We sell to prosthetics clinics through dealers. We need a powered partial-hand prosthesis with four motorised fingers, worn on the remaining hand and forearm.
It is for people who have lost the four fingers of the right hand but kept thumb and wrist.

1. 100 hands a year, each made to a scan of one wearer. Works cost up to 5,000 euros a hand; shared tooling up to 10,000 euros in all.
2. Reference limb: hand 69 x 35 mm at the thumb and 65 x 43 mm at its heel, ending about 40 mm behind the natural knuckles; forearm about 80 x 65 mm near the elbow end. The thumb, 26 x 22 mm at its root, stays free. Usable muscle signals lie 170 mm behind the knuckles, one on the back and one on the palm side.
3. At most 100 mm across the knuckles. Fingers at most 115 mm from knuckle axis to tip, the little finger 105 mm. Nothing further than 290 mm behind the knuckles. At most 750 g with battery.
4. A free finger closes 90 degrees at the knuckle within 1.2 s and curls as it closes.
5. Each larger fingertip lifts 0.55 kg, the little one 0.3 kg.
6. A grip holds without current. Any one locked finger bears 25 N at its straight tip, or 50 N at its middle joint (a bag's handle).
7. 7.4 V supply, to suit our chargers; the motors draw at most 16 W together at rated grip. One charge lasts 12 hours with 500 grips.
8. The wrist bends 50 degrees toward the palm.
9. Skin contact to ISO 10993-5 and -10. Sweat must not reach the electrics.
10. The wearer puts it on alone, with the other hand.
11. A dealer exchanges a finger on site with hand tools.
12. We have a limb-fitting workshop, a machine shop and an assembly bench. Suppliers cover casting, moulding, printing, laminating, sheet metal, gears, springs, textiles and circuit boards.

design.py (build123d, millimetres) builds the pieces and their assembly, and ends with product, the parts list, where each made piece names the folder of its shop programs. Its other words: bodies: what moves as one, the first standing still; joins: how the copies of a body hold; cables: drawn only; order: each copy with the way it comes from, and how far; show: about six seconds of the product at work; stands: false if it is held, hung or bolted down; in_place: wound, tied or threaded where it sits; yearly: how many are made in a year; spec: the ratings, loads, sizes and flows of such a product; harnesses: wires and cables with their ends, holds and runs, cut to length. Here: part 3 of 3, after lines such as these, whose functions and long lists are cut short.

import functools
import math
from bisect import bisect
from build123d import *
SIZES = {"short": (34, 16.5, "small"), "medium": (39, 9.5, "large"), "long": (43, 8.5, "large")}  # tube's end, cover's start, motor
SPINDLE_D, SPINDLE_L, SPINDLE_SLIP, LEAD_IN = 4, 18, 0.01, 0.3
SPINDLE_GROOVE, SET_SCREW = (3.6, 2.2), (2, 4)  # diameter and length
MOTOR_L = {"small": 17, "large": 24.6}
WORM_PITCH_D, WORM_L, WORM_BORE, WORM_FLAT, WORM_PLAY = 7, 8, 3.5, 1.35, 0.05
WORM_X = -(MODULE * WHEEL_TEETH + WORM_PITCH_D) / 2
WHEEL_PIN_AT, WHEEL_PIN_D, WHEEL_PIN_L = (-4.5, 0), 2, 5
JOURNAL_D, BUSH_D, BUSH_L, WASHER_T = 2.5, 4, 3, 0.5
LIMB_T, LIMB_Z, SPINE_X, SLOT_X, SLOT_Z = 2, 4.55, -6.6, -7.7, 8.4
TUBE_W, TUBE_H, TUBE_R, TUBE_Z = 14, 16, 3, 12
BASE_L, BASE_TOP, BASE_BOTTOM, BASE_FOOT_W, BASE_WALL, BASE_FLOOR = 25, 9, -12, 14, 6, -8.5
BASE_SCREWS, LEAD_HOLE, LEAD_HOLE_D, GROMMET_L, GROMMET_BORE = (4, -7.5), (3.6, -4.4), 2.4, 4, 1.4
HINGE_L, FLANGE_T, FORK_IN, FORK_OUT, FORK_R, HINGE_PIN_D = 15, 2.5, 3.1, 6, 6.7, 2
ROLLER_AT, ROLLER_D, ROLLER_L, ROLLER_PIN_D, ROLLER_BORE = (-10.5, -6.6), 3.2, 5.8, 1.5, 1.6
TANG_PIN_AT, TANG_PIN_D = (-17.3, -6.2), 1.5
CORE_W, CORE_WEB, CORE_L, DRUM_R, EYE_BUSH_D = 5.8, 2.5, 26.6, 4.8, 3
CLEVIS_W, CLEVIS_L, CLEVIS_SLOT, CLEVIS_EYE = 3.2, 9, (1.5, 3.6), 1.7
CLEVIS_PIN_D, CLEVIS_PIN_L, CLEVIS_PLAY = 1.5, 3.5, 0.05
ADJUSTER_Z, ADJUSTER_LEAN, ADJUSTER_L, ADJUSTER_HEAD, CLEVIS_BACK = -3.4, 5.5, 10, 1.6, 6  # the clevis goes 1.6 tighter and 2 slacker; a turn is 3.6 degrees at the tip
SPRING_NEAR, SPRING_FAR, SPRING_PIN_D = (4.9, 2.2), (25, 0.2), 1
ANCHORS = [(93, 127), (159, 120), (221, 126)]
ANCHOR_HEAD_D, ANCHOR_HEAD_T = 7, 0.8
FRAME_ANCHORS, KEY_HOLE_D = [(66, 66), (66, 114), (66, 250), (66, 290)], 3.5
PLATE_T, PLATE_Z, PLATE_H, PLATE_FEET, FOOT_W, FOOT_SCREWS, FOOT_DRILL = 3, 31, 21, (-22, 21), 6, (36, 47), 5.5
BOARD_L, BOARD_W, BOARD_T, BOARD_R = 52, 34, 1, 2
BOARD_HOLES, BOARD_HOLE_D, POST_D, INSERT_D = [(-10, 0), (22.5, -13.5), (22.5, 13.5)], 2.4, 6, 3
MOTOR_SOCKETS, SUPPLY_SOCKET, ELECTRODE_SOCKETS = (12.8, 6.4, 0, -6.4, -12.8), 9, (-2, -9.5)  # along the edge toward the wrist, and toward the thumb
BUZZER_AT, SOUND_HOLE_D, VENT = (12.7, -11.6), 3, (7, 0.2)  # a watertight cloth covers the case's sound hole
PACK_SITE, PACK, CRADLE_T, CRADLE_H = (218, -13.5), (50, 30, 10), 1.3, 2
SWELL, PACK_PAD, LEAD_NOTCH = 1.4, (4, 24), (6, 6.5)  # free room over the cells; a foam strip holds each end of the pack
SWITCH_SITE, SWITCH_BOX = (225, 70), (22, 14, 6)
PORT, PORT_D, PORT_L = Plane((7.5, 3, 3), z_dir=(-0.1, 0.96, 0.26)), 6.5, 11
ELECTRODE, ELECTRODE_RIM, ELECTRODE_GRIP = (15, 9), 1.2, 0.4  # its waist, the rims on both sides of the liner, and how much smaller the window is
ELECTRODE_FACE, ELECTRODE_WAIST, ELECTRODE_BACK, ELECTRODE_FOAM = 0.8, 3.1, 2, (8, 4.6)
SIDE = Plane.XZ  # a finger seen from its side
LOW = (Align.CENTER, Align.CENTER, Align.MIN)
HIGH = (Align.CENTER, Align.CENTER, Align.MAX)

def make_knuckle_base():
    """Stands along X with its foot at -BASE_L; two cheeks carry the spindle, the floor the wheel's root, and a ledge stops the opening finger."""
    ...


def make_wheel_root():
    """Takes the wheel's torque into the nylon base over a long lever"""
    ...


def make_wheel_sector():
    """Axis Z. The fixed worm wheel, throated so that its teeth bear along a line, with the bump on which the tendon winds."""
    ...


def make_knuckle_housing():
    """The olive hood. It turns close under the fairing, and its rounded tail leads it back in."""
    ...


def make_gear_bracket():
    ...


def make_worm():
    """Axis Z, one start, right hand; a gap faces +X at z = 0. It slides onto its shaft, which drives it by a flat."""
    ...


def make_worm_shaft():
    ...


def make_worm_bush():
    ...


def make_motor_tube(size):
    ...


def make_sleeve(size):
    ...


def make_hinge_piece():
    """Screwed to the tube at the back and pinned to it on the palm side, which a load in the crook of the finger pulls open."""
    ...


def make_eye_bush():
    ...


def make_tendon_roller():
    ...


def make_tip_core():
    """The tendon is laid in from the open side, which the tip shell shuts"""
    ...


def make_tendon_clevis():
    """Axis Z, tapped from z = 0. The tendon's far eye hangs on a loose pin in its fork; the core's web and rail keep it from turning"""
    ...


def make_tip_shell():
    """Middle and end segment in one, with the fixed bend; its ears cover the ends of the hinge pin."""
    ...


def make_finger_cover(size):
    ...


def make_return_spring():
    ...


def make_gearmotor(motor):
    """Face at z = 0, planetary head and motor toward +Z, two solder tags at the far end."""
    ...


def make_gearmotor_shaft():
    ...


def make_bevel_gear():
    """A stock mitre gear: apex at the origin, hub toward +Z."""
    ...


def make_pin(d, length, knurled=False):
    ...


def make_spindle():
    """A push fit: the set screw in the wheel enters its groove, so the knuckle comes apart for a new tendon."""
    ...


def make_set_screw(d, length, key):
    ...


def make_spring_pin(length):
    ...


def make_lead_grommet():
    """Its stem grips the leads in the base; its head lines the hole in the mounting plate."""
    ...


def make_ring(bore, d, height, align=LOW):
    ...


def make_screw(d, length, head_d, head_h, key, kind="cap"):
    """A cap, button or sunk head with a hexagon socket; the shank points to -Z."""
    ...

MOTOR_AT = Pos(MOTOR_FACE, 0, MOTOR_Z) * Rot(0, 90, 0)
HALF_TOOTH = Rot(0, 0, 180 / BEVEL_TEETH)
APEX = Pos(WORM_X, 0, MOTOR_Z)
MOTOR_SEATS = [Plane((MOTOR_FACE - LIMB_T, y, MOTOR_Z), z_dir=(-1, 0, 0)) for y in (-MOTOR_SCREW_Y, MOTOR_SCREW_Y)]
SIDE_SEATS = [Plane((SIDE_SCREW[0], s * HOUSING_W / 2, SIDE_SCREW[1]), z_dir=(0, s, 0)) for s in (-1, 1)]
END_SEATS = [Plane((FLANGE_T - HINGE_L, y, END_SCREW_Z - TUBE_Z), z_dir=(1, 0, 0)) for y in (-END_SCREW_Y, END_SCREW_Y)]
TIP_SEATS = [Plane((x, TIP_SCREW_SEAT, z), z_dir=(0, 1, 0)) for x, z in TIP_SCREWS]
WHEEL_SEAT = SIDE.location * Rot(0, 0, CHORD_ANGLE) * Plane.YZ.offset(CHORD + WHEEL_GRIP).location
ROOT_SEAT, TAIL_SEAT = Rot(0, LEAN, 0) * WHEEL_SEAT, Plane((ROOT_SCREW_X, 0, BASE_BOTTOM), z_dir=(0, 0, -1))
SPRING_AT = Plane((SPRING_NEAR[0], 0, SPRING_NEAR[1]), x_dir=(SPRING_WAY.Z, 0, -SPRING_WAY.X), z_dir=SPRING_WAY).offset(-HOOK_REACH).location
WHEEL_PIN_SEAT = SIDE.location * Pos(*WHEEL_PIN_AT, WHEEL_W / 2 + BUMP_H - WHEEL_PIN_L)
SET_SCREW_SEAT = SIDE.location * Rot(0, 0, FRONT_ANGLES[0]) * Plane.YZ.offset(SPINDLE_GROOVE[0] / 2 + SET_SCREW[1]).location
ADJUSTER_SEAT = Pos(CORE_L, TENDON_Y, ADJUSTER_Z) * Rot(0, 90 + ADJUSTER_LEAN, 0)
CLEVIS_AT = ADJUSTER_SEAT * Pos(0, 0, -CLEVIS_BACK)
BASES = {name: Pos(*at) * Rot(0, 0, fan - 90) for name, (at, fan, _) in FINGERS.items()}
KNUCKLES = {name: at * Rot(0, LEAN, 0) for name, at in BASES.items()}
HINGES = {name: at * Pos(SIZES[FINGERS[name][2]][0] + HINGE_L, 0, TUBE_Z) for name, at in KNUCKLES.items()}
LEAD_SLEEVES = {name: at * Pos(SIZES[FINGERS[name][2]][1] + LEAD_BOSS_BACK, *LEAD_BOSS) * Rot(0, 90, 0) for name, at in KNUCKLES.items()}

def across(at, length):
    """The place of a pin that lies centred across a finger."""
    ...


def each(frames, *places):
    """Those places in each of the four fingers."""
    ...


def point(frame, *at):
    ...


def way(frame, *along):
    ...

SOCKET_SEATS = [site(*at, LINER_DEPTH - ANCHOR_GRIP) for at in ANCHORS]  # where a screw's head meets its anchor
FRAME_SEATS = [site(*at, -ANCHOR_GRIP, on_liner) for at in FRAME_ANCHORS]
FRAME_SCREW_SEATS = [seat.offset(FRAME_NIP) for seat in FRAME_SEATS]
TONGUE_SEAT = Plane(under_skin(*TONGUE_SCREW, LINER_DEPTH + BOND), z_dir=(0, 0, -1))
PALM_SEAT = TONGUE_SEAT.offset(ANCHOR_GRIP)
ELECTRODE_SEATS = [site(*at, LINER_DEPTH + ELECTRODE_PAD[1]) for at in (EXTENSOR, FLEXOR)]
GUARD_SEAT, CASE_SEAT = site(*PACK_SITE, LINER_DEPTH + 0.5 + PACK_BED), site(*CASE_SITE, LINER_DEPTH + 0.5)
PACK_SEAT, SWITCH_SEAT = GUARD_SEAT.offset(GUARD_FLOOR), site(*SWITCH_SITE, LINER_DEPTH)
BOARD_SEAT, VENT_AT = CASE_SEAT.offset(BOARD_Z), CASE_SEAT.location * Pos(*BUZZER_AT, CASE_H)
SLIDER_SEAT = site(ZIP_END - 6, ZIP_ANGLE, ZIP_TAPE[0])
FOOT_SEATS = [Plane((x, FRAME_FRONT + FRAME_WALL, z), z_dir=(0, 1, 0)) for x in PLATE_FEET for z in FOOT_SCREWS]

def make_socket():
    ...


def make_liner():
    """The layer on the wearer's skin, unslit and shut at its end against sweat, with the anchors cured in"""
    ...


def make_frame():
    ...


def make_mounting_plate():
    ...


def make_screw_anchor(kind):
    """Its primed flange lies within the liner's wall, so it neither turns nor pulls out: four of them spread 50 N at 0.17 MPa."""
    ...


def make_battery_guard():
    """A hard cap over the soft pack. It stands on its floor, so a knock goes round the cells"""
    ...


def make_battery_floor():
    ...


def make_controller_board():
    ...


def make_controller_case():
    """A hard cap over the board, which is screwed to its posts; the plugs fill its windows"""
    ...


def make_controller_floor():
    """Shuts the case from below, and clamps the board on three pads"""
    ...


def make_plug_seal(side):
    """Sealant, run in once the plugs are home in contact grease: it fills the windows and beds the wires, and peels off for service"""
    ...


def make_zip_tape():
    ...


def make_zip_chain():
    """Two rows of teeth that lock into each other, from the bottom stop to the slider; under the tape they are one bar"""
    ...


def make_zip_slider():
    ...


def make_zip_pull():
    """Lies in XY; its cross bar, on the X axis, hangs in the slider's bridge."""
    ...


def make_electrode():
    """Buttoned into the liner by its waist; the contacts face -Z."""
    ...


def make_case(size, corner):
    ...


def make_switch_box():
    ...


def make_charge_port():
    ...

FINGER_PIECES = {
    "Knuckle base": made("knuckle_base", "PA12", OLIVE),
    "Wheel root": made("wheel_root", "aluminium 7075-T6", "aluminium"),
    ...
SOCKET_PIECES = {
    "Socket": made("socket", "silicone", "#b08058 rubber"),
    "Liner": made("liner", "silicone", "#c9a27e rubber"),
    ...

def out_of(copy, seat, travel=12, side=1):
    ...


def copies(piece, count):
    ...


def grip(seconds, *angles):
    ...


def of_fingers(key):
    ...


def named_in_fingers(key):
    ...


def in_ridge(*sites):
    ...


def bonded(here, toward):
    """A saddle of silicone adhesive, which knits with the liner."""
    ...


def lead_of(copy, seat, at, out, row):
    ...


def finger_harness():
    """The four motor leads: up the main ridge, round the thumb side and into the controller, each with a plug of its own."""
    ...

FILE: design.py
def forearm_harness():
    """Supply leads and the electrodes' screened cables, bonded to the liner under the socket's ridges."""
    (end, side), level = (size / 2 + ELECTRODE_RIM for size in ELECTRODE), ELECTRODE_WAIST + 0.9
    return {
        "name": "Forearm", "after": "Battery-1",
        "ends": {"pack": lead_of("Battery-1", PACK_SEAT, (-PACK[0] / 2, 0, 5.2), (-1, 0, 0), (0, 1, 0)),
                 "switch": lead_of("Switch box-1", SWITCH_SEAT, (-SWITCH_BOX[0] / 2, 0, 2.2), (-1, 0, 0), (0, 1, 0)),
                 "extensor": lead_of("Electrode-1", ELECTRODE_SEATS[0], (0, -side, level), (0, -1, 0), (1, 0, 0)),
                 "flexor": lead_of("Electrode-2", ELECTRODE_SEATS[1], (end, 0, level), (1, 0, 0), (0, 1, 0)),
                 "supply": {"board": "Controller board-1", "ref": "J1"},
                 **{f"input{k}": {"board": "Controller board-1", "ref": f"J{k + 1}", "keyed": "lead lengths"} for k in (1, 2)}},
        "holds": {"pocket": bonded((187, 74), (181, 73)), "junction": bonded((173, 50), (172.5, 42)), "branch": bonded((167.5, 4), (168, -4)),
                  "bay": bonded((187, -42), (191, -49))},
        "runs": [["switch", 28, "pocket", 28, *in_ridge((174, 69), (171.5, 61)), "junction"],
                 ["extensor", 31, *in_ridge((168, 83), (168.5, 68)), "junction"],
                 ["junction", 33, *in_ridge((171, 25)), "branch", 42, *in_ridge((172, -13), (181, -26)), "bay"],
                 ["branch", 36, *in_ridge((171, -8), (180, -14)), "pack"],
                 ["bay", 26, *in_ridge((198, -58)), "input1"], ["bay", 36, point(BOARD_SEAT.location, SUPPLY_SOCKET - 3, BOARD_W / 2 + 9, 2), "supply"],
                 ["flexor", 23, *in_ridge((189, -57)), "input2"]],
        "wires": [["CELLS", "pack.1", "switch.1", "AWG22 PTFE red", 3.5], ["GND", "pack.2", "switch.2", "AWG22 PTFE black", 3.5],
                  ["NTC", "pack.3", "switch.3", "AWG30 PTFE white", 0.001],
                  *[[net, f"switch.{pin + 3}", f"supply.{pin}", f"AWG26 PTFE {colour}", 1.75]
                    for net, colour, pins in (("PACK", "red", (1, 2)), ("GND", "black", (3, 4))) for pin in pins]],
        "cables": [{"kind": "3x0.03 screened cable", "d": 1.4, "from": f"input{k}", "to": muscle,
                    "cores": [[net, pin, pin, colour, 0.005] for pin, net, colour in (("1", "+3V3", "orange"), ("2", f"EMG{k}", "white"), ("3", "GND", "grey"))]}
                   for k, muscle in ((1, "extensor"), (2, "flexor"))]}


SEAL_COPIES = ["Motor plug seal-1", "Input plug seal-1"]
ANCHOR_COPIES = copies("Screw anchor", len(ANCHORS)) + copies("Frame anchor", len(FRAME_ANCHORS))

if __name__ == "__main__":
    base, wheel, housing, bracket = make_knuckle_base(), make_wheel_sector(), make_knuckle_housing(), make_gear_bracket()
    worm, worm_shaft, worm_bush, bevel = make_worm(), make_worm_shaft(), make_worm_bush(), make_bevel_gear()
    hinge, roller, core, shell, spring = make_hinge_piece(), make_tendon_roller(), make_tip_core(), make_tip_shell(), make_return_spring()
    tube, sleeve, cover = ({size: make(size) for size in SIZES} for make in (make_motor_tube, make_sleeve, make_finger_cover))
    motor, output = {size: make_gearmotor(size) for size in MOTOR_L}, make_gearmotor_shaft()

    washer, insert, cap_screw = make_ring(WORM_BORE, 6, WASHER_T), make_ring(3, 4, 5, HIGH), make_screw(1.6, 6, 3, 1.6, 1.5)
    sunk = {length: make_screw(1.6, length, 3.1, 0.75, 0.9, "sunk") for length in (4, 5, 6)}
    pin, spring_pin = functools.cache(make_pin), functools.cache(make_spring_pin)
    grommet, lead_sleeve = make_lead_grommet(), make_ring(GROMMET_BORE, LEAD_HOLE_D, GROMMET_L)
    root, root_screw = make_wheel_root(), make_screw(2, 6, 3.8, 0.9, 1.3, "sunk")
    LONG, LARGE = ("ring", "middle"), ("ring", "middle", "index")
    anchor, frame_anchor = make_screw_anchor("socket"), make_screw_anchor("frame")
    eye_bush, clevis, tendon_screw = make_eye_bush(), make_tendon_clevis(), make_screw(1.6, ADJUSTER_L, 3, ADJUSTER_HEAD, 1.5)
    spindle, set_screw, pack_pad = make_spindle(), make_set_screw(*SET_SCREW, 0.9), Box(*PACK_PAD, SWELL, align=LOW)
    electrode, base_screw = make_electrode(), make_screw(3, 8, 5.7, 1.65, 2, "button")
    frame_screw, anchor_screw = make_screw(3, 8, 6.7, 1.85, 2, "sunk"), make_screw(3, 3, ANCHOR_HEAD_D, ANCHOR_HEAD_T, 1.5)
    board_insert, foam = make_ring(2, INSERT_D, 3, HIGH), Cylinder(ELECTRODE_FOAM[0] / 2, ELECTRODE_FOAM[1], align=LOW)
    assembly = Compound(children=[
        make_socket(),  # Socket-1
        make_liner(),  # Liner-1
        make_frame(),  # Frame-1
        make_mounting_plate(),  # Mounting plate-1
        *[seat.location * frame_screw for seat in FOOT_SEATS],  # Frame screw
        *[at * base_screw for at in each(BASES, *[Pos(-BASE_L - PLATE_T, 0, z) * Rot(0, -90, 0) for z in BASE_SCREWS])],  # Base screw
        *[seat.location * anchor for seat in SOCKET_SEATS],  # Screw anchor
        *[seat.location * frame_anchor for seat in FRAME_SEATS],  # Frame anchor
        *[seat.location * anchor_screw for seat in SOCKET_SEATS + FRAME_SCREW_SEATS],  # Anchor screw
        TONGUE_SEAT.location * insert,  # Tongue insert-1
        PALM_SEAT.location * make_screw(3, 6, ANCHOR_HEAD_D, ANCHOR_HEAD_T, 1.5),  # Palm screw-1
        CASE_SEAT.location * make_controller_case(),  # Controller case-1
        CASE_SEAT.location * make_controller_floor(),  # Controller floor-1
        CASE_SEAT.location * make_plug_seal("wrist"),  # Motor plug seal-1
        CASE_SEAT.location * make_plug_seal("thumb"),  # Input plug seal-1
        VENT_AT * Cylinder(VENT[0] / 2, VENT[1], align=LOW),  # Sound vent-1
        BOARD_SEAT.location * make_controller_board(),  # Controller board-1
        *[CASE_SEAT.location * Pos(x, y, 0) * Rot(180, 0, 0) * root_screw for x, y in BOARD_HOLES],  # Board screw
        *[BOARD_SEAT.location * Pos(x, y, BOARD_T) * Rot(180, 0, 0) * board_insert for x, y in BOARD_HOLES],  # Board insert
        *[seat.location * electrode for seat in ELECTRODE_SEATS],  # Electrode
        *[seat.offset(ELECTRODE_WAIST + ELECTRODE_BACK).location * foam for seat in ELECTRODE_SEATS],  # Electrode pad
        PACK_SEAT.location * make_case(PACK, 1),  # Battery-1
        GUARD_SEAT.location * make_battery_floor(),  # Battery floor-1
        PACK_SEAT.location * make_battery_guard(),  # Battery guard-1
        *[PACK_SEAT.location * Pos(end * ((PACK[0] - PACK_PAD[0]) / 2 - 1), 0, PACK[2]) * pack_pad for end in (-1, 1)],  # Battery pad
        SWITCH_SEAT.location * make_switch_box(),  # Switch box-1
        SWITCH_SEAT.location * PORT.location * make_charge_port(),  # Charge port-1
        make_zip_tape(),  # Zip tape-1
        make_zip_chain(),  # Zip chain-1
        SLIDER_SEAT.location * make_zip_slider(),  # Zip slider-1
        SLIDER_SEAT.location * Pos(2.2, 0, 3.3) * Rot(0, 0, -40) * Rot(95, 0, 0) * make_zip_pull(),  # Zip pull-1
        *[at * base for at in each(BASES)],  # Knuckle base
        *[at * insert for at in each(BASES, *[Pos(-BASE_L, 0, z) * Rot(0, -90, 0) for z in BASE_SCREWS])],  # Base insert
        *[at * grommet for at in each(BASES, Pos(-BASE_L, *LEAD_HOLE) * Rot(0, 90, 0))],  # Lead grommet
        *[at * lead_sleeve for at in each(LEAD_SLEEVES)],  # Lead sleeve
        *[at * root for at in each(BASES)],  # Wheel root
        *[at * root_screw for at in each(BASES, TAIL_SEAT.location)],  # Root screw
        *[at * wheel for at in each(KNUCKLES, SIDE.location)],  # Wheel sector
        *[at * cap_screw for at in each(KNUCKLES, WHEEL_SEAT)],  # Wheel screw
        *[at * spindle for at in each(KNUCKLES, across((0, 0), SPINDLE_L))],  # Spindle
        *[at * set_screw for at in each(KNUCKLES, SET_SCREW_SEAT)],  # Spindle screw
        *[at * housing for at in each(KNUCKLES)],  # Knuckle housing
        *[at * bracket for at in each(KNUCKLES)],  # Gear bracket
        *[at * worm_bush for at in each(KNUCKLES, Pos(WORM_X, 0, -LIMB_Z), Pos(WORM_X, 0, LIMB_Z) * Rot(180, 0, 0))],  # Worm bush
        *[at * washer for at in each(KNUCKLES, Pos(WORM_X, 0, -LIMB_Z), Pos(WORM_X, 0, LIMB_Z - WASHER_T))],  # Thrust washer
        *[at * worm for at in each(KNUCKLES, Pos(WORM_X, 0, 0))],  # Worm
        *[at * worm_shaft for at in each(KNUCKLES, Pos(WORM_X, 0, 0))],  # Worm shaft
        *[at * bevel for at in each(KNUCKLES, APEX * Rot(180, 0, 0), APEX * Rot(0, 90, 0) * HALF_TOOTH)],  # Bevel gear
        KNUCKLES["little"] * MOTOR_AT * motor["small"],  # Gearmotor small-1
        KNUCKLES["little"] * MOTOR_AT * HALF_TOOTH * output,  # Gearmotor shaft small-1
        *[KNUCKLES[name] * MOTOR_AT * motor["large"] for name in LARGE],  # Gearmotor large
        *[KNUCKLES[name] * MOTOR_AT * HALF_TOOTH * output for name in LARGE],  # Gearmotor shaft large
        *[at * sunk[4] for at in each(KNUCKLES, *[seat.location for seat in MOTOR_SEATS])],  # Motor screw
        *[at * sunk[5] for at in each(KNUCKLES, *[seat.location for seat in SIDE_SEATS])],  # Side screw
        KNUCKLES["little"] * tube["short"],  # Motor tube short-1
        KNUCKLES["index"] * tube["medium"],  # Motor tube medium-1
        *[KNUCKLES[name] * tube["long"] for name in LONG],  # Motor tube long
        KNUCKLES["little"] * sleeve["short"],  # Sleeve short-1
        KNUCKLES["index"] * sleeve["medium"],  # Sleeve medium-1
        *[KNUCKLES[name] * sleeve["long"] for name in LONG],  # Sleeve long
        *[at * hinge for at in each(HINGES)],  # Hinge piece
        *[at * cap_screw for at in each(HINGES, *[seat.location for seat in END_SEATS])],  # Hinge screw
        *[at * pin(TANG_PIN_D, TUBE_W, True) for at in each(HINGES, across(TANG_PIN_AT, TUBE_W))],  # Tang pin
        *[at * roller for at in each(HINGES, across(ROLLER_AT, -ROLLER_L))],  # Tendon roller
        *[at * pin(ROLLER_PIN_D, 2 * FORK_OUT, True) for at in each(HINGES, across(ROLLER_AT, 2 * FORK_OUT))],  # Roller pin
        *[at * pin(HINGE_PIN_D, 2 * FORK_OUT, True) for at in each(HINGES, across((0, 0), 2 * FORK_OUT))],  # Hinge pin
        *[at * spring_pin(2 * FORK_OUT) for at in each(HINGES, across(SPRING_NEAR, 2 * FORK_OUT))],  # Near spring pin
        *[at * spring_pin(5) for at in each(HINGES, across(SPRING_FAR, 5))],  # Far spring pin
        *[at * pin(WHEEL_PIN_D, WHEEL_PIN_L, True) for at in each(KNUCKLES, WHEEL_PIN_SEAT)],  # Tendon pin
        *[at * spring for at in each(HINGES, SPRING_AT)],  # Return spring
        *[at * core for at in each(HINGES)],  # Tip core
        *[at * eye_bush for at in each(HINGES, across((0, 0), -CORE_W))],  # Eye bush
        *[at * clevis for at in each(HINGES, CLEVIS_AT)],  # Tendon clevis
        *[at * pin(CLEVIS_PIN_D, CLEVIS_PIN_L) for at in each(HINGES, CLEVIS_AT * across((0, CLEVIS_EYE - CLEVIS_L), CLEVIS_W))],  # Clevis pin
        *[at * tendon_screw for at in each(HINGES, ADJUSTER_SEAT)],  # Tendon screw
        *[at * shell for at in each(HINGES)],  # Tip shell
        *[at * sunk[6] for at in each(HINGES, *[seat.location for seat in TIP_SEATS])],  # Tip screw
        HINGES["little"] * cover["short"],  # Finger cover short-1
        HINGES["index"] * cover["medium"],  # Finger cover medium-1
        *[HINGES[name] * cover["long"] for name in LONG],  # Finger cover long
    ])

product = {
    "name": "Powered partial-hand prosthesis with four fingers",
    "yearly": 100,
    "pieces": {**SOCKET_PIECES, **FINGER_PIECES},
    "bodies": {"socket": ["Socket-1"], **named_in_fingers("bodies")},
    # The socket is stretched over the liner and held by four screws, so it peels off pack, controller and leads; four more hold the frame on the liner.
    "joins": [*of_fingers("joins"), ["Socket-1", "Zip tape-1", "glue"], *[["Liner-1", copy, "overmould"] for copy in ANCHOR_COPIES],
              *[[copy, "Battery guard-1", "glue"] for copy in copies("Battery pad", 2)],
              *[[copy, "Controller case-1", "glue"] for copy in ("Sound vent-1", *SEAL_COPIES)], *[[f"Electrode pad-{k}", f"Electrode-{k}", "glue"] for k in (1, 2)],
              *[[copy, "Controller case-1", "press"] for copy in copies("Board insert", 3)], ["Tongue insert-1", "Frame-1", "press"],  # set hot
              *[[copy, "Liner-1", "snap"] for copy in copies("Electrode", 2)], *[[copy, "Liner-1", "press"] for copy in ("Controller case-1", "Battery guard-1")]],
    **{key: of_fingers(key) for key in ("joints", "couples", "springs", "drives", "tools")},
    # Supply: lithium pack 7.4 V 800 mAh with its 5 A fuse -> AWG22 -> main switch -> J1 (JST PH, two contacts and two AWG26 a pole) -> 5 A fuse -> five H-bridges.
    # With all four fingers at their limits it gives 3.5 A, for 0.2 s. The bridges pulse a full pack down to the motors' 7.4 V.
    # The processor reads the pack's voltage: at 6.8 V the buzzer warns, and under 6.6 V the hand only opens. The thermistor reaches the charger by the port's third pole.
    # Logic: 3.3 V, 30 mA, from the board's regulator, for processor, radio, buzzer and both electrodes (J2, J3; screened).
    # Motors (AWG30): little J4, 0.49 A at most; ring J5, middle J6, index J7, 1 A each; J8 is the spare for a powered thumb.
    # No brakes or encoders: the worms lock, and a motor is cut 0.2 s after its shunt shows stall. The main switch cuts the drives.
    "cables": of_fingers("cables"),
    "harnesses": [finger_harness(), forearm_harness()],
    "order": [
        *of_fingers("order"),
        {"group": "hand", "steps": [
            {"put": ["Mounting plate-1"]},
            *[step for k, (name, base) in enumerate(BASES.items()) for step in (
                {"put": [f"@{name} finger"], "from": way(base, 1, 0, 0), "travel": 120},
                {"put": copies("Base screw", 8)[2 * k:2 * k + 2], "from": way(base, -1, 0, 0), "travel": 20})],
            {"group": "frame", "steps": [{"put": ["Frame-1"]}, out_of("Tongue insert-1", TONGUE_SEAT, 8)]},
            {"put": ["@frame"], "from": [0, 1, 0], "travel": 30},
            {"put": copies("Frame screw", 4), "from": [0, 1, 0], "travel": 50}]},
        {"put": ANCHOR_COPIES}, {"put": ["Liner-1"], "from": [0, 0, 1], "travel": 80},  # moulded over them
        {"put": ["@hand"], "from": [0, -1, 0], "travel": 50},  # the empty liner is pinched together until the spigots spring into the frame's holes
        *[out_of(copy, seat) for copy, seat in zip(copies("Anchor screw", 7)[3:], FRAME_SEATS)],
        *[out_of(f"{piece}-{k + 1}", seat) for k, seat in enumerate(ELECTRODE_SEATS) for piece in ("Electrode", "Electrode pad")],
        {"group": "controller", "steps": [{"put": ["Controller case-1"]}, *[out_of(copy, CASE_SEAT, 14, -1) for copy in (
            copies("Board insert", 3), "Controller board-1", "Controller floor-1", copies("Board screw", 3))], out_of("Sound vent-1", CASE_SEAT)]},
        out_of("@controller", CASE_SEAT),
        out_of(["Switch box-1", "Charge port-1"], SWITCH_SEAT),
        out_of("Battery floor-1", PACK_SEAT), out_of("Battery-1", PACK_SEAT),
        {"group": "guard", "steps": [{"put": ["Battery guard-1"]}, out_of(copies("Battery pad", 2), PACK_SEAT, 14, -1)]},
        out_of("@guard", PACK_SEAT, 14),
        {"put": SEAL_COPIES, "in_place": "poured"},
        {"group": "outer layer", "steps": [{"put": ["Socket-1"]}, {"put": ["Zip tape-1", "Zip chain-1", "Zip slider-1", "Zip pull-1"], "from": [1, 0, -0.2], "travel": 25}]},
        {"put": ["@outer layer"], "path": [[-5, 0, 1], [-30, -370, 0]]},  # spread at the open zip, drawn on over the fingers, zipped up
        *[out_of(copy, seat) for copy, seat in zip(copies("Anchor screw", 3), SOCKET_SEATS)], out_of("Palm screw-1", PALM_SEAT),
        *of_fingers("covers")],
    "show": [grip(1.2, 82, 88, 88, 86), grip(1.1, 82, 88, 88, 0), grip(1.1, 0, 0, 0, 0), grip(0.9, 0, 0, 58, 63), grip(0.8, 60, 60, 62, 63), grip(1, 0, 0, 0, 0)],
    "stands": False,  # worn on the forearm
    "spec": {"grams": 650, "volts": 7.4, "watts": 16,
             "loads": [*[{"on": f"Tip shell-{k + 1}", "newtons": 25, "way": way(at, 0, 0, 1), "at": point(at, 40, 0, -14)} for k, at in enumerate(HINGES.values())],
                       *of_fingers("loads")]},
}
